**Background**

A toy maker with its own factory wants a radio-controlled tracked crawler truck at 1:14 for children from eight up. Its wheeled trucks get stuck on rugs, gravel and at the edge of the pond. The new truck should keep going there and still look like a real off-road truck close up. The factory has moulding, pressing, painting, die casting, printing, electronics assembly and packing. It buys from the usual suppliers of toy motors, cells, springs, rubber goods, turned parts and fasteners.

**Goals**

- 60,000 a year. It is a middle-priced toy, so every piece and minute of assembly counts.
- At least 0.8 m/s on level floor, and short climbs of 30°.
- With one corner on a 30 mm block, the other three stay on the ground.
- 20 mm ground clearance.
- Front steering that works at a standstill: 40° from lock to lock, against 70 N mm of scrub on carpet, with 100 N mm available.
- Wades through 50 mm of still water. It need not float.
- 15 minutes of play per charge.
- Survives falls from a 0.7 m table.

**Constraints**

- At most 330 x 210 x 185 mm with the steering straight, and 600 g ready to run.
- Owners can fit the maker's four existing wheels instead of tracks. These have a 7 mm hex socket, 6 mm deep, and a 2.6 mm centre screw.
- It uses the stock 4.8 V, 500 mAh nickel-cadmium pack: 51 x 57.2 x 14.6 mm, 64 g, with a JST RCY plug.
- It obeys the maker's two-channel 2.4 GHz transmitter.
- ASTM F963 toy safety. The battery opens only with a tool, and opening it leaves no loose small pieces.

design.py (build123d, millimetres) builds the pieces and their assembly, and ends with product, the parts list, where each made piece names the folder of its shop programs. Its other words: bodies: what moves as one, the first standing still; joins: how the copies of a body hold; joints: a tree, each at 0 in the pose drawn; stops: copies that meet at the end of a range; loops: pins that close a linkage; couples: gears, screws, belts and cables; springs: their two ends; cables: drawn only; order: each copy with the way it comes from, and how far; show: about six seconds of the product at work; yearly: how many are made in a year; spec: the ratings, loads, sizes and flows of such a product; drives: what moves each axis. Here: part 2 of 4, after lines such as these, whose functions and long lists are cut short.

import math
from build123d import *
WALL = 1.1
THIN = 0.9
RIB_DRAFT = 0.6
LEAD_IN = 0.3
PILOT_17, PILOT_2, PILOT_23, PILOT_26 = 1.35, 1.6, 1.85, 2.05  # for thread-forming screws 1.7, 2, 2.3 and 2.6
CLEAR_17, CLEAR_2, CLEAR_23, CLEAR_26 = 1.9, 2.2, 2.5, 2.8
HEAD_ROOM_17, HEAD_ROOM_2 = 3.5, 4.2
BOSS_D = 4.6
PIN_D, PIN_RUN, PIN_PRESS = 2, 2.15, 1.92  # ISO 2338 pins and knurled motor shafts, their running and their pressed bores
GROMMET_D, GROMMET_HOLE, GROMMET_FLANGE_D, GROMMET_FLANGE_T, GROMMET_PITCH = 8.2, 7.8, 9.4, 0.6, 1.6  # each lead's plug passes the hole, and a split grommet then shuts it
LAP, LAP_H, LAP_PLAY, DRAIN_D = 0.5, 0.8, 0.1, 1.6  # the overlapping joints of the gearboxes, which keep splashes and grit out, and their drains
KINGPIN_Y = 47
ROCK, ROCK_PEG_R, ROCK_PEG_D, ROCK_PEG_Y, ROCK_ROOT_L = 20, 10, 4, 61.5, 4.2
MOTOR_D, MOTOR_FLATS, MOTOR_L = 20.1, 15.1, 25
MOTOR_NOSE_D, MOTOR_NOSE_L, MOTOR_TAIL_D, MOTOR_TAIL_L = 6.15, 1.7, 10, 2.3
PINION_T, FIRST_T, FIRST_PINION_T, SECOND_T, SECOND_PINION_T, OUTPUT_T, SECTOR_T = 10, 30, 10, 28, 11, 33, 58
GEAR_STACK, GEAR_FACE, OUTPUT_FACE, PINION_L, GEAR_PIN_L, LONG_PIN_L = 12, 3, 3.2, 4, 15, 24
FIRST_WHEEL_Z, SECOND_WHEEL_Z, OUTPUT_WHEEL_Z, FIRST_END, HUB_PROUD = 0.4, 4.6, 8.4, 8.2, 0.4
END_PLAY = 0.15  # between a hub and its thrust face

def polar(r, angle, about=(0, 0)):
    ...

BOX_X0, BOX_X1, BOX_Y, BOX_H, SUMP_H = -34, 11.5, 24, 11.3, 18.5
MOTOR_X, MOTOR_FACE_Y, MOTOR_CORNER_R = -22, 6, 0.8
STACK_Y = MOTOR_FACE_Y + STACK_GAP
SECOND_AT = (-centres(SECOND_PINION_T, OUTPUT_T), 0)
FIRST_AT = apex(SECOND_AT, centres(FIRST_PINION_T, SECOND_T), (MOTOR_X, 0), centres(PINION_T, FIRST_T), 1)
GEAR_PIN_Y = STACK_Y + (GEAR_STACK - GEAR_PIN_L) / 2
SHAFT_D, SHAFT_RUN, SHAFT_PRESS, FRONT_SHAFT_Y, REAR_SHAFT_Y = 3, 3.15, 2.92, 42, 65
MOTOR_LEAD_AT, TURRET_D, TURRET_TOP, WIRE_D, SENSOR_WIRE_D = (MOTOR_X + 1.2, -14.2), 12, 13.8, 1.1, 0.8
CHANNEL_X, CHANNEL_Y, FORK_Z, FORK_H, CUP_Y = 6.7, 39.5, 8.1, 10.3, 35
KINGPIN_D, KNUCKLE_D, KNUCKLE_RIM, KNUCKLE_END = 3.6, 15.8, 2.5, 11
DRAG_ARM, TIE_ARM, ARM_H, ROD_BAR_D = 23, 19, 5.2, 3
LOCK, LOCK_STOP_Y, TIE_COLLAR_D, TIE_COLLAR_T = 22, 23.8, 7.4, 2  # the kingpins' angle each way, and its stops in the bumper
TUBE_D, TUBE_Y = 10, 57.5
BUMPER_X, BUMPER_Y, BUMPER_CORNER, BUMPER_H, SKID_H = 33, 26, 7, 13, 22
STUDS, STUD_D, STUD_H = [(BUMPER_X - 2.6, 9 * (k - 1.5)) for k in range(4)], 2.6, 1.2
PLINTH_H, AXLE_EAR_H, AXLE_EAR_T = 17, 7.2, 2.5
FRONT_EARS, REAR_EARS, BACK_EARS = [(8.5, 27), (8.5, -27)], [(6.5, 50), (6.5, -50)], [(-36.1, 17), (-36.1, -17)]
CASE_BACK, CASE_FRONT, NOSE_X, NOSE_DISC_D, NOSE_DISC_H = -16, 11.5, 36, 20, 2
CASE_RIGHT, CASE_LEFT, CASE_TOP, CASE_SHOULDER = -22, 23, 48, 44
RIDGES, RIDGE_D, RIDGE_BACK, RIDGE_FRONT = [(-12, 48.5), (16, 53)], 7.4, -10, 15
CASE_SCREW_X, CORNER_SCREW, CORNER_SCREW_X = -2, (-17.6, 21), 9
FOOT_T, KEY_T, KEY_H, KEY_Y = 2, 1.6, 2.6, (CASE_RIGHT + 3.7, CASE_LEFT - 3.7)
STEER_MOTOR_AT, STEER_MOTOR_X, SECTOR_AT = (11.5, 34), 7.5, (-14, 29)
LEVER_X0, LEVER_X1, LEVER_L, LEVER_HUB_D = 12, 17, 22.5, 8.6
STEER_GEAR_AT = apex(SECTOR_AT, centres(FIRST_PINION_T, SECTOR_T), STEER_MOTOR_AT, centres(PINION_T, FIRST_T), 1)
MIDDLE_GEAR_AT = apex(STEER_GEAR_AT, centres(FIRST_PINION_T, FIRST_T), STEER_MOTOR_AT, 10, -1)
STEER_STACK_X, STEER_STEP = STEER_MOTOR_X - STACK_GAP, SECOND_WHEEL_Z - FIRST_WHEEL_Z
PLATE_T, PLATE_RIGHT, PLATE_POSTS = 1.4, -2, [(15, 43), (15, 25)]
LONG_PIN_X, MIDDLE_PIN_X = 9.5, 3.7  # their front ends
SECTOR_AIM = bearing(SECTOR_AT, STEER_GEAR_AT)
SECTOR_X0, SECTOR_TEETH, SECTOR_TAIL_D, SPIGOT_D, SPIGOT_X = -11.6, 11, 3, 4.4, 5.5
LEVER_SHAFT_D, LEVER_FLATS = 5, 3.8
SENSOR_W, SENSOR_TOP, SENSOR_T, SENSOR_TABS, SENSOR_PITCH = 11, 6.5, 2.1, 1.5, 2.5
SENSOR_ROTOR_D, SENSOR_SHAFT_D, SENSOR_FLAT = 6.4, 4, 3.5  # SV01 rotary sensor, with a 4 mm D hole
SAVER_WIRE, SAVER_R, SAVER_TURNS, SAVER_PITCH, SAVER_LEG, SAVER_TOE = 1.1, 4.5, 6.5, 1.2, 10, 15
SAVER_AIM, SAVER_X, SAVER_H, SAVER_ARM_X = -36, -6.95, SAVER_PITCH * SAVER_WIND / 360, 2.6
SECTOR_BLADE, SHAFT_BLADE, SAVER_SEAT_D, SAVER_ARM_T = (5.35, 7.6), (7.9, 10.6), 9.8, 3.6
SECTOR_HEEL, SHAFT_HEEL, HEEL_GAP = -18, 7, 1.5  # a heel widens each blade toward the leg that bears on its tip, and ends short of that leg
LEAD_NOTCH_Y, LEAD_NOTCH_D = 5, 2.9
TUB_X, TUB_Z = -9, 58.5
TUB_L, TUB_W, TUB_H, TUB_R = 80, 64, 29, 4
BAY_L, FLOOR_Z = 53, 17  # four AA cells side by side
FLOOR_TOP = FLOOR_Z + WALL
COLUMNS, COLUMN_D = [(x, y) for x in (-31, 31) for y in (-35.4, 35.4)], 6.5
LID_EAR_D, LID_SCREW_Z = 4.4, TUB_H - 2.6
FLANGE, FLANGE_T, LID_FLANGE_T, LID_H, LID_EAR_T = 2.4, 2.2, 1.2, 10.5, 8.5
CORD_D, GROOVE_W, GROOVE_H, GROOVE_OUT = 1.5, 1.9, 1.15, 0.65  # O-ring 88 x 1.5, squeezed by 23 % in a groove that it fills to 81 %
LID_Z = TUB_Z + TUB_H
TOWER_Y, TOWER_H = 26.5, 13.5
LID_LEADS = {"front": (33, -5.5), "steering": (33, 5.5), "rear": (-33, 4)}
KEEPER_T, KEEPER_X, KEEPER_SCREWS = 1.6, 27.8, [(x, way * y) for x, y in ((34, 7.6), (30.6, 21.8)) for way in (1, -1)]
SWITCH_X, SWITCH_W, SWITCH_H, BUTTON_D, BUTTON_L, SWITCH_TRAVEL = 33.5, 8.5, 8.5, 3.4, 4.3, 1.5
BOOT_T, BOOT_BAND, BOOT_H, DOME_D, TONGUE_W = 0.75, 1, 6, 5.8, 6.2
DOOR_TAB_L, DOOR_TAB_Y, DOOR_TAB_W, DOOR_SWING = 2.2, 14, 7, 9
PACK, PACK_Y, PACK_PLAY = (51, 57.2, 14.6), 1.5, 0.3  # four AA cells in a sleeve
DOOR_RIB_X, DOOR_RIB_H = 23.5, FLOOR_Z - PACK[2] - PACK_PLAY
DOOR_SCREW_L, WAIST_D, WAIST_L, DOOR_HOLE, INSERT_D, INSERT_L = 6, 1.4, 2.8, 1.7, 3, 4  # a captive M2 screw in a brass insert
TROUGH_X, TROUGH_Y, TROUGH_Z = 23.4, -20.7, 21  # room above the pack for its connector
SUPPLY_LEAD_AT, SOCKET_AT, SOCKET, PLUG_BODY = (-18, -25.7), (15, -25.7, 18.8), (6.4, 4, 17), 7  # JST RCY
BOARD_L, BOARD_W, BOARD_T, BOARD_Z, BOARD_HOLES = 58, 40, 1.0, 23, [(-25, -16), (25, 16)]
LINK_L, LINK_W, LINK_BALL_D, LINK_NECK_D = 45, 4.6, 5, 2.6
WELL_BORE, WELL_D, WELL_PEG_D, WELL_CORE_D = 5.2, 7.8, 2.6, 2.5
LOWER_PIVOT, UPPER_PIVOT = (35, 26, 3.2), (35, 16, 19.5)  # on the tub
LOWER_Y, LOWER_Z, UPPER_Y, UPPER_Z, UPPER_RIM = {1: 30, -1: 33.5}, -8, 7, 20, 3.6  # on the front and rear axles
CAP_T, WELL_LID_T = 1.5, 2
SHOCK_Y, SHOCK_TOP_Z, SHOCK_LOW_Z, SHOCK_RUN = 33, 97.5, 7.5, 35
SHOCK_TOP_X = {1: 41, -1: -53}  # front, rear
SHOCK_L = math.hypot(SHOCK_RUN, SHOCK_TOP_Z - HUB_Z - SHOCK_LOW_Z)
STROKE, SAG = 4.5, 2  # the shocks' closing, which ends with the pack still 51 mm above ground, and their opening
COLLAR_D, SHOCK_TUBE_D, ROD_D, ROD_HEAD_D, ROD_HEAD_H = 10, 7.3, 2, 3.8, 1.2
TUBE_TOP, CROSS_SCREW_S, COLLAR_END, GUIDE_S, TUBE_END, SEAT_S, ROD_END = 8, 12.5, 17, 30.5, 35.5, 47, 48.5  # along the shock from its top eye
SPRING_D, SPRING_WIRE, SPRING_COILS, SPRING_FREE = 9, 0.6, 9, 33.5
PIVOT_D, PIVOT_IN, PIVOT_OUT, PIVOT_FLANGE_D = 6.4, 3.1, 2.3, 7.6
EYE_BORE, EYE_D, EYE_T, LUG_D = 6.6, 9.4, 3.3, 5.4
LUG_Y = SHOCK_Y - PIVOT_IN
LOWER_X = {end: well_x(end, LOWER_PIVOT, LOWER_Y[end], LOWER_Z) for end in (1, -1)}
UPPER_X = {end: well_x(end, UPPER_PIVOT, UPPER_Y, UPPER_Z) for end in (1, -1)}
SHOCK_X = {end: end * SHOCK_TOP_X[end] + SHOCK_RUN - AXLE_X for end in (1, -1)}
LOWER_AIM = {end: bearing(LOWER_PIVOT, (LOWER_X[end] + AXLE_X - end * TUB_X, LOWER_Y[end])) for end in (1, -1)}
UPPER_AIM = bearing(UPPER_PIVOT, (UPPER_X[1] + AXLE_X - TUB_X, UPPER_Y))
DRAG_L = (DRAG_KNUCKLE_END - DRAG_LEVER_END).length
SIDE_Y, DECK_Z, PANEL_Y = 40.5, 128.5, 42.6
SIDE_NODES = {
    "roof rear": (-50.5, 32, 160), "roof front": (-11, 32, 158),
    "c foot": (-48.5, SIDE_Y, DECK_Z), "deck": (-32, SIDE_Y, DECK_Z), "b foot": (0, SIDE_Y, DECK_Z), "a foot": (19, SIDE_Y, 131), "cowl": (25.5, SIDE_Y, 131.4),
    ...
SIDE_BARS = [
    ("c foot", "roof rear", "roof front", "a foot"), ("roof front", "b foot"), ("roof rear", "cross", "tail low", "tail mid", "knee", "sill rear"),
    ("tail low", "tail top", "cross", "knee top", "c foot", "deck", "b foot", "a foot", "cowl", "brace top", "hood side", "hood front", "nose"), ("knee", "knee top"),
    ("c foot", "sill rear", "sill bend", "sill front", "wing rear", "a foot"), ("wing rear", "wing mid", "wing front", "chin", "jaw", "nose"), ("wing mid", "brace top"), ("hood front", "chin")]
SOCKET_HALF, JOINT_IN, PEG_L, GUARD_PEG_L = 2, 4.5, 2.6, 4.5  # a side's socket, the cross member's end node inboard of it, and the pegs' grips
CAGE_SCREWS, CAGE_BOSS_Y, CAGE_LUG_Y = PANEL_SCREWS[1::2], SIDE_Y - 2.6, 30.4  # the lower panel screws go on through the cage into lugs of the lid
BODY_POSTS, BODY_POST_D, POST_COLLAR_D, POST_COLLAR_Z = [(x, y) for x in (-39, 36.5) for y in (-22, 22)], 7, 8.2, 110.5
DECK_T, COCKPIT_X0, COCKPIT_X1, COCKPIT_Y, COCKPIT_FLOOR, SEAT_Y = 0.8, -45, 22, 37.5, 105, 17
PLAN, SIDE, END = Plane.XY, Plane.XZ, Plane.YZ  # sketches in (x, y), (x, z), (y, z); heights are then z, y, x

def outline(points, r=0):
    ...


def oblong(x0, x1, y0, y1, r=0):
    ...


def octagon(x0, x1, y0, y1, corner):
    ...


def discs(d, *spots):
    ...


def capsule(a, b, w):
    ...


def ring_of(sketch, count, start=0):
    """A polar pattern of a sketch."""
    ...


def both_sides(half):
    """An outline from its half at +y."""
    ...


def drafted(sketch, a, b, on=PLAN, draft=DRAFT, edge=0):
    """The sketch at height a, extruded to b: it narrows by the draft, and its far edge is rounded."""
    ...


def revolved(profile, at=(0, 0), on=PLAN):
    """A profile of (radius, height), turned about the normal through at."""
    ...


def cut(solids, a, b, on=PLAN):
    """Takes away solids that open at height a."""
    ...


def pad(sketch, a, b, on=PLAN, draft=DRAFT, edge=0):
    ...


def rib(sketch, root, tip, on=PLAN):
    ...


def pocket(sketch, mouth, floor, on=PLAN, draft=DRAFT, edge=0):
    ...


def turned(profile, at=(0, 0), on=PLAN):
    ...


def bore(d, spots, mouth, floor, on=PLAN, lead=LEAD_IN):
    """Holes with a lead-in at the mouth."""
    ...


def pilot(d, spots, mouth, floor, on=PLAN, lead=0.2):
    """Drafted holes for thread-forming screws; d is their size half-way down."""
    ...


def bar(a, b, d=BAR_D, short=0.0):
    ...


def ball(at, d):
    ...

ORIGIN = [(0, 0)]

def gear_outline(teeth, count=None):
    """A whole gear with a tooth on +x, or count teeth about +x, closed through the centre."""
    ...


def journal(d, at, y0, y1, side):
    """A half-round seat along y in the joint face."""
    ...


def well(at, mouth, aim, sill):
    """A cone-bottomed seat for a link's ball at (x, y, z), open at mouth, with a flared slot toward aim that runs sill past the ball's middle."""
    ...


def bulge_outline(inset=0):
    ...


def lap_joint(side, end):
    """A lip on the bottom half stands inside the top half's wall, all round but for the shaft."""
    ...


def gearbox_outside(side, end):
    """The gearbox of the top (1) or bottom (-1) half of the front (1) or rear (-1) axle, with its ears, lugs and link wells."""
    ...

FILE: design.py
def gearbox_inside(side, end):
    """Rooms for motor and gears, their seats, and the holes of that half."""
    x0, x1, roof, tail = BOX_X0 + WALL, BOX_X1 - WALL, side * (BOX_H - WALL), MOTOR_FACE_Y - MOTOR_L - 0.3
    y0, y1 = STACK_Y - 0.2, STACK_Y + GEAR_STACK + 0.2
    pocket(oblong(x0, x1, -BOX_Y + WALL, MOTOR_FACE_Y + 0.1, 3.5 - WALL), 0, roof, edge=1.5)
    pocket(oblong(x0, MOTOR_X, MOTOR_FACE_Y - 5, MOTOR_FACE_Y + 0.1, MOTOR_CORNER_R), 0, side * MOTOR_FLATS / 2)  # a tighter corner at the rim of the motor's can
    pocket(oblong(x0, x1, y0, y1, 1.5), 0, roof, draft=RIB_DRAFT, edge=1.2)
    if side < 0:
        pocket(oblong(-26.5, -6.5, y0 + 0.05, y1 - 0.05, 1), 0, WALL - SUMP_H, draft=RIB_DRAFT)
        (x, z), face = FIRST_AT, STACK_Y + FIRST_END + END_PLAY + 0.05
        rib(oblong(x - 2.4, x + 2.4, face, face + 1.4), THIN - SUMP_H, z + 1.5)  # the first gear's thrust face
        rib(oblong(x - 0.7, x + 0.7, face + 1, y1 + 0.4), THIN - SUMP_H, z - 1.5)
        for at, floor in (((-9.5, STACK_Y + 5), -SUMP_H), ((-6, -10), -BOX_H)):  # the motors run wet when it wades, and the rooms drain afterwards
            bore(DRAIN_D, [at], floor + WALL + 0.1, floor, lead=0)
    else:
        x = SECOND_AT[0]
        rib(oblong(x - 1.2, x + 1.2, y0 - 0.5, STACK_Y + SECOND_WHEEL_Z - HUB_PROUD - END_PLAY + 0.1), roof + 0.3, 0)  # the second gear's thrust face
    pad(oblong(MOTOR_X - 6.8, MOTOR_X + 6.8, -BOX_Y + 1, tail + 0.1), roof + side * 0.3, 0, draft=RIB_DRAFT)
    for y in (MOTOR_FACE_Y - 3, MOTOR_FACE_Y - 14.4):  # ribs on the motor's flats
        pad(oblong(MOTOR_X - 7, MOTOR_X + 7, y - 0.6, y + 0.6), roof + side * 0.3, side * (MOTOR_FLATS / 2 + 0.02), draft=0)
    journal(MOTOR_TAIL_D + 0.1, (MOTOR_X, 0), tail + 1, -BOX_Y + WALL - 0.15, side)
    journal(MOTOR_NOSE_D + 0.1, (MOTOR_X, 0), MOTOR_FACE_Y - 1, y0 + 1, side)
    journal(PIN_D + 0.1, SECOND_AT, GEAR_PIN_Y - 0.1, GEAR_PIN_Y + GEAR_PIN_L + 0.1, side)
    journal(SHAFT_RUN, (0, 0), -BOX_Y - 3, BOX_Y + 3, side)
    lap_joint(side, end)
    x, z, r = *FIRST_AT, PIN_D / 2 + 0.05
    ears = BACK_EARS + (FRONT_EARS if end > 0 else REAR_EARS)
    lower = [(LOWER_X[end], way * LOWER_Y[end]) for way in (1, -1)]
    if side < 0:  # the first gear's pin lies deep in two slots
        pocket(oblong(x - r - 0.08, x + r + 0.08, GEAR_PIN_Y - 0.2, GEAR_PIN_Y + GEAR_PIN_L + 0.2), 0, z - r, draft=RIB_DRAFT)
        for (x, y), way in zip(lower, (1, -1)):
            well((x, y, LOWER_Z), 0, 180 + way * LOWER_AIM[end], 2.2)
        bore(CLEAR_2, ears, -AXLE_EAR_T, 0, lead=0)
        return
    for y in (GEAR_PIN_Y + 0.05, GEAR_PIN_Y + GEAR_PIN_L - 1.25):  # fingers that hold that pin down and locate the halves
        rib(oblong(x - r + 0.03, x + r - 0.03, y, y + 1.2), 0, z + r)
    pad(discs(WELL_PEG_D + 0.2, *lower), 0, LOWER_Z + WELL_BORE / 2, draft=RIB_DRAFT, edge=0.3)
    for way in (1, -1):
        well((UPPER_X[end], way * UPPER_Y, UPPER_Z), UPPER_Z + UPPER_RIM, 180 + way * UPPER_AIM, 2.5)
        pocket(discs(WELL_CORE_D, (UPPER_X[end], way * UPPER_Y)), UPPER_Z, BOX_H + 0.3, draft=RIB_DRAFT)  # cores the well's post
        bore(PILOT_23, [(SHOCK_X[end], SHOCK_LOW_Z)], way * LUG_Y, way * (LUG_Y - 6), SIDE, 0.2)
        pocket(oblong(SHOCK_X[end] - 1.6, SHOCK_X[end] + 1.6, way * (BOX_Y + 0.1), way * (LUG_Y - 3.4)), 0, SHOCK_LOW_Z - 2.4)
    pilot(PILOT_2, [(UPPER_X[end], 0)], UPPER_Z + UPPER_RIM, BOX_H + 1)
    pilot(PILOT_2, ears, 0, AXLE_EAR_H - 1)
    pocket(discs(TURRET_D - 2 * WALL, MOTOR_LEAD_AT), roof, TURRET_TOP - WALL)
    bore(GROMMET_HOLE, [MOTOR_LEAD_AT], TURRET_TOP, TURRET_TOP - WALL, lead=0)


def bumper_outline(inset=0):
    x, y, corner = BUMPER_X - inset, BUMPER_Y - inset, BUMPER_CORNER - inset / 2
    return outline(both_sides([(BOX_X1 - 1 + inset * 0.8, y), (x - corner, y), (x, y - corner)]), 1)


def front_half(side):
    """Gearbox, channels for the drive cups, and the kingpin forks."""
    gearbox_outside(side, 1)
    pad(capsule((0, -KINGPIN_Y + 2), (0, KINGPIN_Y - 2), 2 * CHANNEL_X), 0, side * FORK_H, edge=1)
    if side > 0:
        pad(bumper_outline(), 0, WALL, draft=0)
        pad(oblong(CASE_BACK + 1, BOX_X1 - 0.6, CASE_RIGHT + 2, CASE_LEFT - 2, 2), BOX_H - 3.5, PLINTH_H)
        pad(oblong(BOX_X1 - 4, 25, 0.2, CASE_LEFT - 1, 2), 0, PLINTH_H)
        pad(discs(BOSS_D - 0.3, *FRONT_EARS), AXLE_EAR_H - 1, PLINTH_H, draft=RIB_DRAFT)
        pocket(oblong(CASE_BACK + 2.5, BOX_X1 - 2.1, CASE_RIGHT + 3.5, CASE_LEFT - 3.5, 1), PLINTH_H, BOX_H)
        pocket(oblong(BOX_X1 + 0.2, 25 - WALL, 0.2 + WALL, CASE_LEFT - 1 - WALL, 1), 0, PLINTH_H - WALL)
        for x in (-0.05 - 1.3, KEY_T + 0.05):  # walls that hold the steering box's key, and a drain through them
            pad(oblong(x, x + 1.3, KEY_Y[0] - 0.6, KEY_Y[1] + 0.6), BOX_H - 0.3, PLINTH_H - 0.2, draft=RIB_DRAFT, edge=0.4)
        pocket(oblong(CASE_BACK, KEY_T + 2, 7, 9.5), PLINTH_H, BOX_H)
        pad(discs(STUD_D, *STUDS), WALL, WALL + STUD_H, draft=5)
        pilot(PILOT_2, FRONT_EARS, PLINTH_H, PLINTH_H - 7.5)
    else:
        pad(bumper_outline(), 0, -BUMPER_H, edge=0.6)
        skid = lambda inset: outline([(BOX_X1 - 0.7 + inset, -BUMPER_H + 2), (BUMPER_X - 2 - inset, -BUMPER_H + 2), (BUMPER_X - 2.1 - inset, -BUMPER_H - 1 + inset / 2), (BUMPER_X - 9 - inset / 2, -SKID_H + inset), (BOX_X1 - 0.5 + inset, -SKID_H + inset)])
        with BuildPart(mode=Mode.PRIVATE) as block:
            pad(skid(0), -20, 20, SIDE, 0)
            add(drafted(oblong(0, 40, -18, 18), -BUMPER_H + 2, -SKID_H - 1, draft=5), mode=Mode.INTERSECT)
        add(block.part)
        pocket(bumper_outline(WALL), 0, WALL - BUMPER_H)
        with BuildPart(mode=Mode.PRIVATE) as room:
            pad(skid(WALL), -20, 20, SIDE, 0)
            add(drafted(oblong(0, 40, -18 + WALL, 18 - WALL), -BUMPER_H + 2, -SKID_H - 1, draft=5), mode=Mode.INTERSECT)
        cut(room.solids(), 0, -1)
        for way in (1, -1):  # pads that stop the tie bar's collars
            rib(oblong(BOX_X1 + 1.5, TIE_ARM + 4.5, way * (LOCK_STOP_Y - 0.06), way * (BUMPER_Y - 0.6)), THIN - BUMPER_H, 0)
        play = ROD_BAR_D / 2 + 0.5
        pocket(oblong(polar(TIE_ARM, LOCK)[0] - play, TIE_ARM + play, -BUMPER_Y - 2, BUMPER_Y + 2), 0, -ARM_H / 2 - PIVOT_IN - play)  # the tie bar's way
    gearbox_inside(side, 1)
    for way in (1, -1):
        inner = CHANNEL_X - WALL
        pocket(oblong(-inner, inner, way * BOX_Y, way * (CUP_Y - 0.3 - WALL), 0.6), 0, side * (FORK_H - WALL))
        pocket(oblong(-inner, inner, way * (CUP_Y - 0.3), way * (CHANNEL_Y + 2), 0.6), 0, side * FORK_Z)
        pocket(oblong(-CHANNEL_X - 1, CHANNEL_X + 1, way * CHANNEL_Y, way * (KINGPIN_Y + 7)), 0, side * FORK_Z)
        journal(SHAFT_RUN, (0, 0), way * (CUP_Y - 3), way * (CUP_Y + 1), side)
        bore(KINGPIN_D + 0.2, [(0, way * KINGPIN_Y)], side * FORK_Z, side * FORK_H)


def rear_half(side):
    """Gearbox with a cover bulge, and axle tubes. The top half carries the whole of each peg that limits rocking."""
    gearbox_outside(side, -1)
    pad(bulge_outline(), 0, side * (BOX_H - 2), edge=2.5)
    with BuildPart(mode=Mode.PRIVATE) as tubes:
        turned([(0, -TUBE_Y), (3, -TUBE_Y), (TUBE_D / 2, 0.3 - TUBE_Y), (TUBE_D / 2, TUBE_Y - 0.3), (3, TUBE_Y), (0, TUBE_Y)], on=SIDE)
        split(bisect_by=Plane.XY, keep=Keep.TOP if side > 0 else Keep.BOTTOM)
    r, root, edge = ROCK_PEG_D / 2, TUBE_Y - ROCK_ROOT_L, ROCK_PEG_R + 3.2
    for way in (1, -1):
        web_end = root + 0.5 if side > 0 else root - 0.2
        pad(outline([(3, way * (TUBE_Y - 15)), (edge - 0.3, way * (TUBE_Y - 8)), (edge - 0.3, way * web_end), (3, way * web_end)], 1), 0, side * (r + 0.2), draft=0)
        if side > 0:
            pad(oblong(2, edge, way * root, way * (TUBE_Y - 0.1), 0.8), 0, ROCK_PEG_D + 0.2, draft=RIB_DRAFT, edge=0.6)
            pad(oblong(TUBE_D / 2 + 0.2, edge, way * root, way * (TUBE_Y - 0.1), 0.8), 0, -r - 1, draft=RIB_DRAFT, edge=0.6)
            peg = [(0, TUBE_Y - 0.4), (r + 0.7, TUBE_Y - 0.4), (r + 0.7, TUBE_Y + 0.1), (r, TUBE_Y + 0.8), (r, ROCK_PEG_Y - 0.4), (r - 0.4, ROCK_PEG_Y), (0, ROCK_PEG_Y)]
            turned([(radius, way * y) for radius, y in peg], (ROCK_PEG_R, 0), SIDE)
    add(tubes.part)
    gearbox_inside(side, -1)
    pocket(bulge_outline(WALL), 0, side * (BOX_H - 2 - WALL), edge=1)
    for way in (1, -1):
        journal(TUBE_D - 2 * WALL, (0, 0), way * BOX_Y, way * (root - 0.5), side)
        journal(SHAFT_RUN, (0, 0), way * (root - 1.5), way * (TUBE_Y + 1), side)


def make_front_axle_top():
    with BuildPart() as half:
        front_half(1)
    return half.part


def make_front_axle_bottom():
    with BuildPart() as half:
        front_half(-1)
    return half.part


def make_rear_axle_top():
    with BuildPart() as half:
        rear_half(1)
    return half.part


def make_rear_axle_bottom():
    with BuildPart() as half:
        rear_half(-1)
    return half.part


# ======== Steering
def case_outline(inset=0):
    i = inset
    return outline([(CASE_RIGHT + i, PLINTH_H + i), (CASE_LEFT - i, PLINTH_H + i), (CASE_LEFT - i, CASE_TOP - i), (-9 + i / 3, CASE_TOP - i), (-15 + i / 3, CASE_SHOULDER - i), (CASE_RIGHT + i, CASE_SHOULDER - i)], 3.2 - i)


def case_outside(end):
    """The box from its joint face to that end, with the roof's two ridges, which are its screw bosses."""
    pad(case_outline(), 0, end, END, RIB_DRAFT, 1)
    for (y, z), length in zip(RIDGES, (RIDGE_FRONT - 3, RIDGE_FRONT) if end > 0 else (RIDGE_BACK, RIDGE_BACK)):
        pad(discs(RIDGE_D, (y, z)), 0, length, END, RIB_DRAFT, 1)
    y, z = RIDGES[1]
    pad(outline([(y - 7, CASE_TOP - 0.8), (y + 3, CASE_TOP - 0.8), (y + 2.5, z - 1.5), (y - 2.5, z - 1.5)]), 0, RIDGE_FRONT - 1.5 if end > 0 else RIDGE_BACK + 1.5, END, RIB_DRAFT)
    pad(discs(4, (CASE_RIGHT + 1.2, CASE_SHOULDER - 1.2)), 0, end - math.copysign(1, end), END, RIB_DRAFT, 1)
    with BuildSketch() as column:
        add(capsule((CASE_LEFT - 0.3, PLINTH_H + 4), (CASE_LEFT - 0.3, CASE_TOP - 10), 4.4))
    pad(column.sketch, 0, math.copysign(2, end), END, 0, 1.2)


def lead_notch():
    return bar((0, LEAD_NOTCH_Y, CASE_TOP - 3), (0, LEAD_NOTCH_Y, CASE_TOP + 1), LEAD_NOTCH_D)


def corner_boss(r):
    """Joins the lowest screw's boss to both walls beside it."""
    y, z = CORNER_SCREW
    return octagon(CASE_RIGHT + 0.7, y + r, PLINTH_H + 0.7, z + r, 1.5)


def case_lip(play=0):
    """The cover's lip, which stands inside the case's wall; the leads pass through it."""
    with BuildSketch() as band:
        add(case_outline(WALL - LAP - play))
        add(case_outline(WALL + play), mode=Mode.SUBTRACT)
        if not play:
            add(discs(LEAD_NOTCH_D + 1, (LEAD_NOTCH_Y, CASE_TOP - 1)), mode=Mode.SUBTRACT)
    return band.sketch


def make_steering_case():
    my, mz = STEER_MOTOR_AT
    wall_x, tail = CASE_FRONT - WALL, STEER_MOTOR_X + MOTOR_L + 0.1
    with BuildPart() as case:
        case_outside(CASE_FRONT)
        pad(oblong(0, CASE_LEFT, PLINTH_H, CASE_TOP, 4.5), 0, NOSE_X, END, RIB_DRAFT, 1)
        pad(discs(NOSE_DISC_D, STEER_MOTOR_AT), NOSE_X, NOSE_X + NOSE_DISC_H, END, 10)
        pocket(Pos(my, mz) * ring_of(discs(1.8, (7.6, 0)), 6, 30), NOSE_X + NOSE_DISC_H, NOSE_X + NOSE_DISC_H - 0.6, END, 0)
        pocket(discs(9, STEER_MOTOR_AT), NOSE_X + NOSE_DISC_H, NOSE_X + NOSE_DISC_H - 0.7, END, 20)
        pad(discs(4, STEER_MOTOR_AT), NOSE_X + NOSE_DISC_H - 0.7, NOSE_X + NOSE_DISC_H, END, 20)
        rib(oblong(CASE_RIGHT - 1.6, CASE_RIGHT + 0.6, PLINTH_H + 4, CASE_SHOULDER - 4, 0.6), 0, CASE_FRONT - 1.5, END)  # side panel
        pad(capsule((-4.5, PLINTH_H + 3), (-4.5, CASE_TOP - 15), 3.6), CASE_FRONT - 0.5, CASE_FRONT + 1.8, END, 0, 1.4)  # column
        for x, y in FRONT_EARS:  # feet, forked for their screws
            way, inner, taper = math.copysign(1, y), CASE_LEFT - 1.7 if y > 0 else CASE_RIGHT + 1.7, x * math.tan(math.radians(RIB_DRAFT))
            rib(oblong(inner, y + way * 3, PLINTH_H - taper, PLINTH_H + FOOT_T + taper), 0, x + 2.8, END)
            cut(drafted(capsule((x, y), (x + 6, y), CLEAR_2), PLINTH_H - 1, PLINTH_H + FOOT_T + 1, draft=0), 1, 0, END)
        pocket(case_outline(WALL), 0, wall_x, END, RIB_DRAFT)
        pocket(oblong(WALL, CASE_LEFT - WALL, PLINTH_H + WALL, CASE_TOP - WALL, 3), 0, tail, END, RIB_DRAFT)
        pocket(discs(MOTOR_TAIL_D + 0.1, STEER_MOTOR_AT), tail, NOSE_X - 0.2, END, 0)
        for z0, z1 in ((PLINTH_H + 3.5, mz - 8), (mz + 8, CASE_TOP - 2.8)):
            pocket(oblong(4, CASE_LEFT - 4, z0, z1, 1), tail, NOSE_X - WALL, END, 0)
        for way in (1, -1):  # ribs that guide the motor in and seat the gear plate
            top = CASE_TOP - 1 if way > 0 else PLINTH_H + 1
            rib(oblong(my - 0.9, my + 0.9, mz + way * (MOTOR_D / 2 + 0.02), top), NOSE_X - 0.8, STEER_MOTOR_X, END)
            rib(oblong(my + MOTOR_FLATS / 2 + 0.02, CASE_LEFT - 0.7, mz + way * 4.7, mz + way * 6.4), tail + 0.5, STEER_MOTOR_X, END)
        rib(oblong(0.7, my - MOTOR_FLATS / 2 - 0.02, STEER_GEAR_AT[1] - 2.3, STEER_GEAR_AT[1] + 2.3), tail + 0.5, STEER_MOTOR_X + 0.3, END)
        rib(discs(4, STEER_GEAR_AT), wall_x + 0.5, STEER_MOTOR_X, END)
        bore(PIN_D + 0.05, [STEER_GEAR_AT], STEER_MOTOR_X, LONG_PIN_X + 0.1, END)
        bore(LEVER_SHAFT_D + 0.2, [SECTOR_AT], wall_x, CASE_FRONT, END)
        rib(corner_boss(3.1), wall_x + 0.5, 0, END)
        rib(oblong(*KEY_Y, PLINTH_H - KEY_H, PLINTH_H + 0.3, 0.8), 0, KEY_T, END)  # the key that takes a knock on the nose into the axle
        pocket(case_lip(LAP_PLAY), 0, LAP_H + LAP_PLAY, END, 0)
        pilot(PILOT_2, RIDGES, 0, wall_x, END)
        pocket(discs(HEAD_ROOM_2, CORNER_SCREW), CASE_FRONT, CORNER_SCREW_X, END, RIB_DRAFT)
        pilot(CLEAR_2 + 0.1, [CORNER_SCREW], 0, CORNER_SCREW_X, END)
        cut([lead_notch()], 0, 1, END)
    return case.part


def sensor_outline(grow=0):
    return oblong(-SENSOR_W / 2 - grow, SENSOR_W / 2 + grow, -SENSOR_W / 2 - grow, SENSOR_TOP + grow)


def make_steering_cover():
    wall_x = CASE_BACK + WALL
    with BuildSketch() as fence:
        add(sensor_outline(1.5))
        add(sensor_outline(0.05), mode=Mode.SUBTRACT)
        add(oblong(-4, 4, 0, SENSOR_W), mode=Mode.SUBTRACT)
    with BuildPart() as cover:
        case_outside(CASE_BACK)
        pocket(case_outline(WALL), 0, wall_x, END, RIB_DRAFT)
        pad(case_lip(), 0, LAP_H, END, 0)
        for at, steps, pin_end in ((STEER_GEAR_AT, 2, LONG_PIN_X - LONG_PIN_L), (MIDDLE_GEAR_AT, 1, MIDDLE_PIN_X - GEAR_PIN_L)):
            face = STEER_STACK_X - steps * STEER_STEP - FIRST_END - END_PLAY
            rib(discs(4.4, at), wall_x - 0.5, face, END)
            bore(PIN_D + 0.05, [at], face, pin_end - 0.1, END)
        rib(discs(3, *PLATE_POSTS), wall_x - 0.5, STEER_MOTOR_X - PLATE_T - 0.02, END)  # posts that hold the gear plate on its seats
        pad(Pos(*SECTOR_AT) * fence.sketch, wall_x - 0.3, wall_x + SENSOR_T - 0.3, END, 0)
        rib(corner_boss(2.2), wall_x - 0.5, 0, END)
        pilot(PILOT_2, [CORNER_SCREW], 0, -8.5, END)
        pocket(discs(3.4, polar(1, 225, CORNER_SCREW)), CASE_BACK, -8.5 - WALL, END)
        pocket(discs(HEAD_ROOM_2 + 0.3, *RIDGES), CASE_BACK, CASE_SCREW_X, END, RIB_DRAFT)
        bore(CLEAR_2, RIDGES, CASE_SCREW_X, 0, END, 0)
        bore(SECTOR_TAIL_D + 0.2, [SECTOR_AT], wall_x, CASE_BACK, END, 0.2)
        pocket(oblong(7, 9.5, PLINTH_H - 1, PLINTH_H + WALL + 1), LAP_H, -DRAIN_D, END, 0)  # drain
        cut([lead_notch()], 1, 0, END)
    return cover.part


def make_gear_plate():
    """Holds the steering motor's nose and both gear pins. The long pin locates it in the case, and the walls clock it.."""
    back, (my, mz), inset = STEER_MOTOR_X - PLATE_T, STEER_MOTOR_AT, WALL + 0.15
    middle_face = STEER_STACK_X - STEER_STEP + END_PLAY
    with BuildPart() as plate:
        pad(oblong(PLATE_RIGHT, CASE_LEFT - inset, PLINTH_H + inset, CASE_TOP - inset, 2.2), STEER_MOTOR_X, back, END, 0)
        pad(discs(4.2, STEER_GEAR_AT), back, STEER_STACK_X + END_PLAY, END)
        rib(discs(3.8, MIDDLE_GEAR_AT), back, middle_face, END)
        bore(MOTOR_NOSE_D + 0.05, [STEER_MOTOR_AT], STEER_MOTOR_X, back, END)
        bore(PIN_D + 0.05, [STEER_GEAR_AT], STEER_STACK_X + END_PLAY, STEER_MOTOR_X, END)
        bore(PIN_D + 0.05, [MIDDLE_GEAR_AT], middle_face, MIDDLE_PIN_X + 0.1, END, 0.15)
        pocket(oblong(my + 6.5, CASE_LEFT + 2, mz - 3, mz + 3, 1), back, STEER_MOTOR_X, END, 0)  # the motor's leads
    return plate.part


def lever_seat(play=0):
    """The shaft's end with two flats; they stand upright when the wheels point ahead."""
    with BuildSketch() as seat:
        Circle((LEVER_SHAFT_D - 0.1 + play) / 2)
        Rectangle(LEVER_FLATS + play, 10, mode=Mode.INTERSECT)
    return seat.sketch


def sensor_seat(play=0):
    with BuildSketch() as seat:
        Circle((SENSOR_SHAFT_D + play) / 2)
        add(oblong(-SENSOR_SHAFT_D, SENSOR_FLAT - (SENSOR_SHAFT_D - play) / 2, -SENSOR_SHAFT_D, SENSOR_SHAFT_D), mode=Mode.INTERSECT)
    return seat.sketch


def saver_blade(aim, inner, outer, heel=0):
    """What lies between the saver spring's legs, from one radius to another; a heel turns one flank outward by that angle."""
    reach = SAVER_R - SAVER_WIRE / 2 + 0.08
    flanks = [[polar(along, turn - way * SAVER_TOE, polar(reach, turn + way * (90 - SAVER_TOE))) for along in (0, outer + 1)] for way, turn in ((1, max(heel, 0)), (-1, min(heel, 0)))]
    with BuildSketch() as blade:
        add(outline([(0, 0), *flanks[0], *flanks[1][::-1]]))
        Circle(outer, mode=Mode.INTERSECT)
        if inner:
            Circle(inner, mode=Mode.SUBTRACT)
    return Rot(0, 0, aim) * blade.sketch


def make_sector():
    """z is the axle's x."""
    plate, seat, wall_x, aim = SECTOR_X0 + GEAR_FACE, SAVER_X - SAVER_WIRE / 2 - 0.1, CASE_BACK + WALL, SAVER_AIM - SECTOR_AIM
    with BuildPart() as sector:
        pad(gear_outline(SECTOR_T, SECTOR_TEETH), SECTOR_X0, plate, draft=0)
        rib(discs(SAVER_SEAT_D), SECTOR_X0, seat)
        pad(saver_blade(aim, 0, SECTOR_BLADE[1], SECTOR_HEEL), SECTOR_X0, seat, draft=0)
        rib(saver_blade(aim, *SECTOR_BLADE, SECTOR_HEEL), seat, SAVER_X + SAVER_H - HEEL_GAP)
        rib(saver_blade(aim, *SECTOR_BLADE), seat, SAVER_ARM_X - 0.2)
        rib(discs(SPIGOT_D), seat, SPIGOT_X)
        pad(discs(SENSOR_ROTOR_D - 0.8), SECTOR_X0, wall_x + SENSOR_T + END_PLAY)
        pad(sensor_seat(-0.05), SECTOR_X0, wall_x + 0.2, draft=0)
        pad(discs(SECTOR_TAIL_D), wall_x + 0.2, CASE_BACK, draft=0, edge=LEAD_IN)
        pocket(discs(2.3), SPIGOT_X, plate - 1, draft=RIB_DRAFT)
    return sector.part


def make_lever_shaft():
    """z is the axle's x. It carries the lever and the saver's outer blade, and its sleeve carries the spring.."""
    seat, sleeve_end, shoulder = SAVER_X + SAVER_H + SAVER_WIRE / 2 + 0.1, SAVER_X - SAVER_WIRE / 2 + 0.1, CASE_FRONT - WALL - END_PLAY
    with BuildPart() as shaft:
        pad(saver_blade(SAVER_AIM, 0, SHAFT_BLADE[1], SHAFT_HEEL), SAVER_ARM_X, SAVER_ARM_X + SAVER_ARM_T, draft=0)
        pad(discs(SAVER_SEAT_D), SAVER_ARM_X, SAVER_ARM_X + SAVER_ARM_T - 0.1)
        pad(discs(SAVER_SEAT_D), SAVER_ARM_X, seat)
        rib(saver_blade(SAVER_AIM, *SHAFT_BLADE, SHAFT_HEEL), SAVER_ARM_X, SAVER_X + HEEL_GAP)
        rib(saver_blade(SAVER_AIM, *SHAFT_BLADE), SAVER_ARM_X, SECTOR_X0 + GEAR_FACE + 0.2)
        rib(discs(2 * SAVER_R - SAVER_WIRE - 0.5), seat, sleeve_end)
        rib(discs(LEVER_SHAFT_D + 1.8), SAVER_ARM_X, shoulder)
        pad(discs(LEVER_SHAFT_D), shoulder, LEVER_X0, draft=0)
        pad(lever_seat(), LEVER_X0, LEVER_X1 - WALL, draft=RIB_DRAFT)
        pilot(SPIGOT_D + 0.05, ORIGIN, sleeve_end, SPIGOT_X + 0.5)
        pilot(PILOT_2, ORIGIN, LEVER_X1 - WALL, LEVER_X1 - 9)
    return shaft.part


def saver_leg(way):
    """Where the spring's first (1) or last (-1) leg leaves the coil, and its tip."""
    root, z = polar(SAVER_R, way * (90 - SAVER_TOE)), SAVER_H * (way < 0)
    return (*root, z), (*polar(SAVER_LEG, -way * SAVER_TOE, root), z)


def make_saver_spring():
    """A coil with two legs that close in along +x.."""
    with BuildPart() as spring:
        with Locations((0, 0, SAVER_H / 2)):
            Cylinder(SAVER_R + SAVER_WIRE / 2, SAVER_H + SAVER_WIRE)
            Cylinder(SAVER_R - SAVER_WIRE / 2, SAVER_H + SAVER_WIRE, mode=Mode.SUBTRACT)
        add([bar(*saver_leg(way), SAVER_WIRE - 0.02) for way in (1, -1)])
    return spring.part


def make_steering_lever():
    """z is the axle's x; it hangs along -y."""
    face = LEVER_X1 - 1
    with BuildPart() as lever:
        rib(outline([(-LEVER_HUB_D / 2 + 0.3, 0), (LEVER_HUB_D / 2 - 0.3, 0), (2.5, -LEVER_L), (-2.5, -LEVER_L)]), LEVER_X0, face)
        pad(discs(LEVER_HUB_D), LEVER_X0, LEVER_X1, draft=RIB_DRAFT, edge=0.6)
        rib(discs(LUG_D, (0, -LEVER_L)), LEVER_X0, LEVER_X1)
        for way in (1, -1):
            pocket(capsule((way * 1.6, -6), (way * 1.1, -LEVER_L + 5.5), 1.2), face, LEVER_X0 + WALL, draft=0)
        pocket(lever_seat(0.1), LEVER_X0, LEVER_X1 - WALL, draft=RIB_DRAFT)
        bore(CLEAR_2, ORIGIN, LEVER_X1, LEVER_X1 - WALL, lead=0)
        bore(PILOT_23, [(0, -LEVER_L)], LEVER_X1, LEVER_X0, lead=0.2)
    return lever.part


def eye(at, on=PLAN):
    """A ring that swivels on a pivot ball."""
    inner, outer, half = EYE_BORE / 2, EYE_D / 2, EYE_T / 2
    turned([(0, -half), (inner, -half), (outer - 0.4, -half + 0.35), (outer, -half + 0.8), (outer, half - 0.8), (outer - 0.4, half - 0.35), (inner, half), (0, half)], at, on)
    bore(EYE_BORE, [at], half, -half, on, 0)


def make_tie_bar():
    with BuildPart() as tie:
        for x in (-KINGPIN_Y, KINGPIN_Y):
            eye((x, 0))
        add(bar((-KINGPIN_Y + 4, 0, 0), (KINGPIN_Y - 4, 0, 0), ROD_BAR_D))
        face = LOCK_STOP_Y - polar(TIE_ARM, LOCK)[1]
        for way in (1, -1):  # collars that end the steering's travel
            turned([(r, way * x) for r, x in [(0, face), (TIE_COLLAR_D / 2, face - 0.05), (TIE_COLLAR_D / 2, face - TIE_COLLAR_T + 0.6), (0, face - TIE_COLLAR_T - 0.4)]], on=END)
    return tie.part


def make_drag_link():
    """Its eyes stand square to each other: one on the lever, one on the knuckle."""
    with BuildPart() as link:
        eye((0, 0), SIDE)
        eye((DRAG_L, 0))
        add(bar((4, 0, 0), (DRAG_L - 4, 0, 0), ROD_BAR_D))
    return link.part


# ======== Suspension
def make_link():
    with BuildPart() as link:
        add([ball((0, 0, 0), LINK_BALL_D), ball((LINK_L, 0, 0), LINK_BALL_D)])
        add(bar((1, 0, 0), (LINK_L - 1, 0, 0), LINK_NECK_D))
        for end in (1.4, -1.4):
            pad(outline(both_sides([(7.5, 1), (14, LINK_W / 2), (LINK_L - 14, LINK_W / 2), (LINK_L - 7.5, 1)])), 0, end, draft=5)
        bore(1.8, [(LINK_L / 2 + 4.6 * (k - 1.5), 0) for k in range(4)], 1.4, -1.4, lead=0)
    return link.part


def make_link_cap():
    """Shuts the upper links' balls into their wells."""
    with BuildPart() as cap:
        pad(capsule((0, -UPPER_Y), (0, UPPER_Y), WELL_D), 0, CAP_T, draft=0, edge=0.4)
        pad(discs(WELL_PEG_D + 0.4, (0, UPPER_Y), (0, -UPPER_Y)), 0, WELL_BORE / 2 - UPPER_RIM, draft=10)
        for y in (UPPER_Y, -UPPER_Y):  # heels that clock it
            pad(oblong(1.4, 2.3, y - 0.9, y + 0.9), 0, -1, draft=0)
        bore(CLEAR_2, ORIGIN, CAP_T, 0, lead=0)
    return cap.part


def make_link_keeper():
    """Shuts four balls into an end of the tub, and holds the switch or the door's tabs.."""
    (x, low_y, low_z), (_, up_y, up_z) = LOWER_PIVOT, UPPER_PIVOT
    with BuildPart() as keeper:
        pad(oblong(KEEPER_X, TUB_L / 2 - 0.4, -TUB_W / 2 + 0.4, TUB_W / 2 - 0.4, 2), 0, -KEEPER_T, draft=0)
        for way in (1, -1):
            pad(oblong(KEEPER_X + 0.5, KEEPER_X + 4, way * (TUB_W / 2 - 0.6), way * (TUB_W / 2 - 2.4), 0.5), -KEEPER_T, -KEEPER_T - 1.5, draft=0)  # feet
            pocket(oblong(x + 1.7, TUB_L / 2, way * (low_y - 2.6), way * (low_y + 3.4)), -KEEPER_T, 0, draft=0)
        pad(discs(WELL_PEG_D + 0.2, (x, low_y), (x, -low_y)), 0, low_z - WELL_BORE / 2, draft=10)
        pad(discs(WELL_PEG_D + 0.5, (x, up_y), (x, -up_y)), 0, up_z - WELL_BORE / 2, draft=RIB_DRAFT, edge=0.3)
        pocket(capsule((KEEPER_X - 2, 0), (SWITCH_X, 0), TONGUE_W + 0.4), -KEEPER_T, 0, draft=0)
        bore(CLEAR_2, KEEPER_SCREWS, -KEEPER_T, 0, lead=0)
    return keeper.part

def make_pivot_ball():
    """Its flange keeps the eye from one side, and the screw's washer head from the other."""
    with BuildPart() as pivot:
        Sphere(PIVOT_D / 2)
        Box(PIVOT_D + 1, PIVOT_D + 1, 2 * PIVOT_OUT, mode=Mode.INTERSECT)
        turned([(0, -PIVOT_IN), (PIVOT_FLANGE_D / 2, -PIVOT_IN), (PIVOT_FLANGE_D / 2, -PIVOT_OUT - 0.1), (2.4, -PIVOT_OUT), (2.4, -PIVOT_OUT + 0.4), (0, -PIVOT_OUT + 0.4)])
        bore(CLEAR_23, ORIGIN, PIVOT_OUT, -PIVOT_IN, lead=0)
    return pivot.part


# The shock's pieces: origin in the top eye, but the spring's at its own upper end; z down the shock, y outboard.
def make_shock_cap():
    r = COLLAR_D / 2
    with BuildPart() as cap:
        eye((0, 0), SIDE)
        turned([(0, 4.2), (1.1, 4.2), (1.5, 5.3), (r - 1, 6.3), (r, 7.5), (r, COLLAR_END - 0.2), (r - 0.4, COLLAR_END), (0, COLLAR_END)])
        pad(outline([(-2.3, 3.7), (2.3, 3.7), (3.4, 6.4), (-3.4, 6.4)]), -1.2, 1.2, SIDE, 0)
        pad(discs(3.8, (0, CROSS_SCREW_S)), r - 1, r + 0.1, SIDE, 0)
        bore(SHOCK_TUBE_D + 0.1, ORIGIN, COLLAR_END, TUBE_TOP, lead=0.2)
        bore(CLEAR_17, [(0, CROSS_SCREW_S)], r + 0.1, 0, SIDE, 0)
        bore(PILOT_17, [(0, CROSS_SCREW_S)], -r, 0, SIDE, 0)
    return cap.part


def make_shock_tube():
    r = SHOCK_TUBE_D / 2
    with BuildPart() as tube:
        turned([(0, TUBE_TOP), (r - 0.4, TUBE_TOP), (r - 0.09, TUBE_TOP + LEAD_IN), (r, COLLAR_END), (r - 0.17, TUBE_END - LEAD_IN), (r - 0.5, TUBE_END), (0, TUBE_END)])
        pocket(discs(ROD_HEAD_D + 0.65), TUBE_TOP, GUIDE_S, draft=RIB_DRAFT)
        bore(ROD_D + 0.15, ORIGIN, TUBE_END, GUIDE_S, lead=0)
        bore(PILOT_17, [(0, CROSS_SCREW_S)], r, -r, SIDE, 0)
    return tube.part


def rod_profile():
    under, head, r = GUIDE_S - SAG, ROD_HEAD_D / 2, ROD_D / 2
    top = under - ROD_HEAD_H
    return [(0, top), (head - LEAD_IN, top), (head, top + LEAD_IN), (head, under), (r, under), (r, ROD_END - LEAD_IN), (r - LEAD_IN, ROD_END), (0, ROD_END)]


def make_shock_rod():
    with BuildPart() as rod:
        turned(rod_profile())
    return rod.part


def make_shock_foot():
    r, top = COLLAR_D / 2, TUBE_END + STROKE
    with BuildPart() as foot:
        eye((0, SHOCK_L), SIDE)
        turned([(0, top), (2.9, top), (3.5, top + 0.6), (3.6, SEAT_S), (r - 0.3, SEAT_S), (r, SEAT_S + 0.3), (r, SEAT_S + 1.5), (1.5, SEAT_S + 3), (1.1, SHOCK_L - 4.2), (0, SHOCK_L - 4.2)])
        pad(outline([(-2.3, SHOCK_L - 3.7), (2.3, SHOCK_L - 3.7), (3.4, SEAT_S + 1.8), (-3.4, SEAT_S + 1.8)]), -1.2, 1.2, SIDE, 0)
        bore(ROD_D - 0.05, ORIGIN, top, ROD_END)  # for the rod's knurl
    return foot.part


def make_shock_spring():
    with BuildPart() as spring:
        turned([(SPRING_D / 2 - SPRING_WIRE, 0), (SPRING_D / 2, 0), (SPRING_D / 2, SEAT_S - COLLAR_END), (SPRING_D / 2 - SPRING_WIRE, SEAT_S - COLLAR_END)])
    return spring.part


# ======== Tub
def tub_outline(inset=0):
    return oblong(-TUB_L / 2 + inset, TUB_L / 2 - inset, -TUB_W / 2 + inset, TUB_W / 2 - inset, max(TUB_R - inset, 1))


def make_tub():
    """Electronics above its floor; below it the battery bay, and at each end four link wells."""
    half_w, end_x, bay_x = TUB_W / 2 - WALL - 0.35, TUB_L / 2 - WALL - 0.35, BAY_L / 2
    pivots = [((end * x, way * y, z), 90 - 90 * end + end * way * aim, sill) for end in (1, -1) for way in (1, -1) for (x, y, z), aim, sill in ((LOWER_PIVOT, LOWER_AIM[end], 2.2), (UPPER_PIVOT, UPPER_AIM, 2.5))]
    screws = [(end * x, y) for end in (1, -1) for x, y in KEEPER_SCREWS]
    trough = lambda i: oblong(-TROUGH_X - i, TROUGH_X + i, -half_w + 0.13 - i, TROUGH_Y + i, 1 + i / 2)
    with BuildPart() as tub:
        pad(tub_outline(), TUB_H, 0, draft=RIB_DRAFT)
        rib(discs(COLUMN_D, *COLUMNS), TUB_H, 0)
        pad(tub_outline(-FLANGE), TUB_H, TUB_H - FLANGE_T, edge=0.5)
        for x, y in COLUMNS:
            rib(oblong(x - 2, x + 2, y - math.copysign(2.2, y), y - math.copysign(4.2, y)), TUB_H, 0)
        pocket(tub_outline(WALL), TUB_H, FLOOR_TOP, draft=RIB_DRAFT, edge=0.6)
        pocket(tub_outline(-GROOVE_OUT - GROOVE_W / 2) - tub_outline(GROOVE_W / 2 - GROOVE_OUT), TUB_H, TUB_H - GROOVE_H, draft=0)
        rib(trough(WALL), FLOOR_Z + 0.5, TROUGH_Z + WALL)
        pocket(oblong(-bay_x, bay_x, -half_w - 0.05, half_w + 0.05, 1), 0, FLOOR_Z, draft=RIB_DRAFT)
        pocket(trough(0), FLOOR_Z, TROUGH_Z, draft=RIB_DRAFT)
        for end in (1, -1):
            pocket(oblong(end * (bay_x + WALL), end * end_x, -half_w, half_w, 2), 0, FLOOR_Z, draft=RIB_DRAFT)
            for way in (1, -1):
                x, y, z = UPPER_PIVOT
                pad(oblong(end * (x - WELL_D / 2), end * (TUB_L / 2 - 0.8), way * y - 4.2, way * y + 4.2, 1.5), FLOOR_Z, z + WELL_BORE / 2 + THIN, draft=RIB_DRAFT)
        for (x, y, z), aim, sill in pivots:
            corner = octagon(x - math.copysign(4, x), math.copysign(TUB_L / 2 - 0.6, x), y - math.copysign(4, y), math.copysign(TUB_W / 2 - 0.6, y), 2)
            rib(corner if z < FLOOR_Z else discs(WELL_D + 0.3, (x, y)), FLOOR_Z + 0.5, 0)
        rib(discs(BOSS_D + 0.3, *screws), FLOOR_Z + 0.5, 0)
        rib(discs(2 * INSERT_D + 0.5, (SWITCH_X, 0)), FLOOR_Z + 0.5, 0)
        for x, y in screws:
            if abs(y) > UPPER_PIVOT[1]:
                rib(oblong(x, math.copysign(bay_x + 0.6, x), y - 1.6, y + 1.6), FLOOR_Z + 0.5, 0)
                rib(capsule((x, y), (math.copysign(UPPER_PIVOT[0], x), math.copysign(UPPER_PIVOT[1], y)), 3.4), FLOOR_Z + 0.5, 0)
        side = SWITCH_W / 2 + BOOT_T + 0.03
        rib(oblong(-SWITCH_X - side - WALL, -bay_x - 0.6, -side - 1.4, side + 1.4), FLOOR_Z + 0.5, 0)
        pocket(oblong(-SWITCH_X - side, -SWITCH_X + side, -side, side, 0.6), 0, BOOT_T + SWITCH_H, draft=RIB_DRAFT)
        pocket(oblong(-SWITCH_X - side + 0.9, -SWITCH_X + side - 0.9, -side + 1.6, side - 1.6), BOOT_T + SWITCH_H, FLOOR_TOP, draft=RIB_DRAFT)  # the switch's plug passes here
        for (x, y, z), aim, sill in pivots:
            well((x, y, z), 0, aim, sill)
            if z < FLOOR_Z:
                pocket(discs(WELL_BORE + 1.2, (x, y + math.copysign(0.8, y))), FLOOR_TOP, z + WELL_BORE / 2 + THIN)
        pilot(PILOT_2, screws, 0, 7.5)
        pocket(discs(2.8, *screws), FLOOR_TOP, 7.5 + WALL, draft=RIB_DRAFT)
        bore(INSERT_D, [(SWITCH_X, 0)], 0, INSERT_L + 2, lead=0.15)
        pocket(discs(4.2, (SWITCH_X, 0)), FLOOR_TOP, INSERT_L + 2 + WALL, draft=RIB_DRAFT)
        for end in (1, -1):  # ribs that centre the pack
            for y in (-10, 10):
                rib(oblong(end * (PACK[0] / 2 + PACK_PLAY), end * (bay_x + 0.4), y - 0.7, y + 0.7), FLOOR_Z + 0.3, 3)
            rib(oblong(end * (TROUGH_X + 0.1), end * (bay_x + 0.4), PACK_Y - PACK[1] / 2 - PACK_PLAY, -half_w - 0.6), FLOOR_Z + 0.3, 3)
        for way in (1, -1):
            pocket(oblong(-bay_x - 4.4, -bay_x + 1, way * DOOR_TAB_Y - DOOR_TAB_W / 2 - 0.3, way * DOOR_TAB_Y + DOOR_TAB_W / 2 + 0.3), 0, THIN + 0.9, draft=0)
        rib(discs(BOSS_D, *BOARD_HOLES), FLOOR_Z + 0.5, BOARD_Z)
        bore(PILOT_2, BOARD_HOLES, BOARD_Z, FLOOR_Z + 1)
        (x, y, z), (w, h, l) = SOCKET_AT, SOCKET
        for at in (x + 0.8, x - l - PLUG_BODY - 0.8):  # a cradle for the pack's connector, which the pack keeps in it
            rib(oblong(at - 0.7, at + 0.7, y - 2, -half_w - 0.6), TROUGH_Z + 0.3, z - h / 2)
        for at in (x - 3, x - l + 3):
            rib(oblong(at - 0.7, at + 0.7, y - w / 2 - 0.1, -half_w - 0.6), TROUGH_Z + 0.3, z - h / 2)
            rib(oblong(at - 0.7, at + 0.7, y + w / 2 + 0.1, TROUGH_Y + 0.4), TROUGH_Z + 0.3, FLOOR_Z + 0.2)
        bore(GROMMET_HOLE, [SUPPLY_LEAD_AT], TROUGH_Z + WALL, TROUGH_Z, lead=0)
        bore(CLEAR_17, COLUMNS, TUB_H, LID_SCREW_Z, lead=0)  # the lid's screws go in from below, so lid and body lift off as one
        pocket(discs(HEAD_ROOM_17 + 0.6, *COLUMNS), 0, LID_SCREW_Z, draft=RIB_DRAFT)
    return tub.part


def make_switch_boot():
    """Encloses the switch from below. Its band is drawn free."""
    square = lambda wall: oblong(*[-SWITCH_W / 2 - wall, SWITCH_W / 2 + wall] * 2, wall)
    tip, root, button = BOOT_T - BUTTON_L, DOME_D / 2, BUTTON_D / 2
    with BuildPart() as boot:
        pad(square(BOOT_T - 0.05), 0, BOOT_H, draft=0)
        pad(square(BOOT_BAND), 1.5, BOOT_H - 1.5, draft=0)
        turned([(0, 0), (root, 0), (button + 0.6, tip - 0.3), (button + 0.3, tip - 0.6), (0, tip - 0.6)])
        pocket(square(0), BOOT_H, BOOT_T, draft=0)
        cut([revolved([(0, BOOT_T), (root - 0.4, BOOT_T), (button + 0.1, tip), (0, tip)])], BOOT_T, tip)
    return boot.part


def make_lid():
    """Shuts the electronics in, and carries the shock towers, the cage's lugs and the cockpit's posts; origin on its rim."""
    eye_z, post_top = SHOCK_TOP_Z - LID_Z, DECK_Z - DECK_T / 2 - LID_Z
    posts = [(x - TUB_X, y) for x, y in BODY_POSTS]
    towers = {end: SHOCK_TOP_X[end] - TUB_X for end in (1, -1)}
    lugs = [(x - TUB_X, z - LID_Z) for x, z in CAGE_SCREWS]
    with BuildPart() as lid:
        pad(tub_outline(), 0, LID_H, edge=1.5)
        pad(tub_outline(-FLANGE), 0, LID_FLANGE_T)
        for x, y in COLUMNS:
            pad(capsule((x, y), (x, y - math.copysign(3, y)), LID_EAR_D), 0, LID_EAR_T, edge=0.6)
        for x in (-15, 15):  # ribs on the band
            rib(oblong(x - 0.8, x + 0.8, -TUB_W / 2 - 0.7, TUB_W / 2 + 0.7), 0, LID_H - 1.5)
        for end, x in towers.items():
            pad(oblong(end * (TUB_L / 2 - 2), x + end * 4, -TOWER_Y, TOWER_Y, 2), 0, TOWER_H, edge=1)
            for way in (1, -1):
                pad(discs(LUG_D + 0.2, (x, eye_z)), way * (TOWER_Y - 1), way * LUG_Y, SIDE)
        for x, z in lugs:
            for way in (1, -1):
                rib(oblong(x - BOSS_D / 2 - 0.3, x + BOSS_D / 2 + 0.3, way * (CAGE_LUG_Y - 0.3), way * (TUB_W / 2 + 0.3)), 0, z)
                pad(oblong(x - 0.9, x + 0.9, way * TUB_W / 2, way * (CAGE_BOSS_Y - 0.4)), 0, z, draft=0)
                pad(discs(BOSS_D, (x, z)), way * CAGE_LUG_Y, way * CAGE_BOSS_Y, SIDE, 0)
                bore(PILOT_2, [(x, z)], way * CAGE_BOSS_Y, way * CAGE_LUG_Y, SIDE, 0.2)
        pocket(tub_outline(WALL), 0, LID_H - WALL, edge=0.6)
        bore(GROMMET_HOLE, LID_LEADS.values(), LID_H, LID_H - WALL, lead=0)
        for end, x in towers.items():  # the towers are cored clear of the sealing face: the middle from above, with drains, and the ends from below
            far = x + end * (4 - WALL - 0.2)
            for way in (1, -1):
                pocket(oblong(end * (TUB_L / 2 - 0.1), far, way * 0.5, way * 16.4, 1), TOWER_H, LID_FLANGE_T, draft=RIB_DRAFT)
                bore(2 * DRAIN_D, [(far - end * 2.2, way * 8.5)], LID_FLANGE_T, 0, lead=0)
                pocket(oblong(end * (TUB_L / 2 + FLANGE), far, way * 17.4, way * (TOWER_Y - 3), 1.2), 0, TOWER_H - WALL, draft=RIB_DRAFT)
                bore(PILOT_23, [(x, eye_z)], way * LUG_Y, way * (LUG_Y - 6), SIDE, 0.2)
        for x, y in posts:
            foot = (TOWER_H if abs(x) > TUB_L / 2 else LID_H) - 1
            rib(discs(BODY_POST_D, (x, y)), foot, post_top)
            if x > 0:
                rib(discs(POST_COLLAR_D, (x, y)), foot, POST_COLLAR_Z - LID_Z)
        pocket(discs(BODY_POST_D - 2, *posts), 0, post_top - 8.8, draft=RIB_DRAFT)
        pilot(PILOT_2, posts, post_top, post_top - 7.6)
        pilot(PILOT_17, COLUMNS, 0, LID_EAR_T - THIN)
        for way in (1, -1):  # tongues that locate it inside the rim
            y = way * (TUB_W / 2 - WALL - 0.15)
            for x0, x1 in ((14, 20), (-20, -14)):
                pad(oblong(x0, x1, y + way * 0.9, y - way * 1.3), LID_H - 1, 0, draft=RIB_DRAFT)
                pad(oblong(x0 + 0.5, x1 - 0.5, y, y - way * THIN), 0, -2.5, draft=0)
            x = way * (TUB_L / 2 - WALL - 0.15)
            for y0, y1 in ((8, 14), (-14, -8)):
                pad(oblong(x + way * 0.9, x - way * 1.3, y0, y1), LID_H - 1, 0, draft=RIB_DRAFT)
                pad(oblong(x, x - way * THIN, y0 + 0.5, y1 - 0.5), 0, -2.5, draft=0)
    return lid.part


def make_battery_door():
    """Two tabs hook over the rear keeper. A screw holds its tongue, and stays in it: its waist turns free in a hole smaller than its thread.."""
    x0, x1 = -KEEPER_X + 0.4, KEEPER_X - 0.3
    with BuildPart() as door:
        pad(oblong(x0, x1, -TUB_W / 2 + 0.4, TUB_W / 2 - 0.4, 1), 0, -KEEPER_T, draft=0)
        pad(capsule((x1 - 3, 0), (SWITCH_X, 0), TONGUE_W), 0, -KEEPER_T, draft=0)
        for y in (DOOR_TAB_Y, -DOOR_TAB_Y):
            pad(oblong(x0 - DOOR_TAB_L, x0 + 2, y - DOOR_TAB_W / 2, y + DOOR_TAB_W / 2, 0.5), 0, THIN, draft=0)
        for k in range(5):
            pocket(oblong(x0 + 4, x1 - 5, 11.6 * (k - 2) - 4.8, 11.6 * (k - 2) + 4.8, 2), -KEEPER_T, -THIN, draft=0)  # panels between ribs
        for x in (-DOOR_RIB_X, DOOR_RIB_X):  # ribs that hold the cells up by their ends, close to the tabs and the screw
            pad(oblong(x - 0.6, x + 0.6, -21, 25), 0, DOOR_RIB_H, draft=0)
        for y in (-DOOR_TAB_Y, 0, DOOR_TAB_Y):  # ribs that keep it from bowing off its tabs
            pad(oblong(-DOOR_RIB_X, DOOR_RIB_X, y - 0.6, y + 0.6), 0, DOOR_RIB_H, draft=0)
        bore(DOOR_HOLE, [(SWITCH_X, 0)], -KEEPER_T, 0, lead=0)
    return door.part


def make_board():
    with BuildPart() as board:
        pad(oblong(-BOARD_L / 2, BOARD_L / 2, -BOARD_W / 2, BOARD_W / 2), 0, BOARD_T, draft=0)
        bore(CLEAR_2, BOARD_HOLES, BOARD_T, 0, lead=0)
    return board.part


# ======== Body
def flipped(point, way):
    return point[0], way * point[1], point[2]


def side_bars():
    return [(SIDE_NODES[a], SIDE_NODES[b]) for run in SIDE_BARS for a, b in zip(run, run[1:])]


def joint_end(name, way=1):
    """The node of a cross member that is pegged into that node of a cage side."""
    x, y, z = SIDE_NODES[name]
    return x, way * (y - JOINT_IN), z
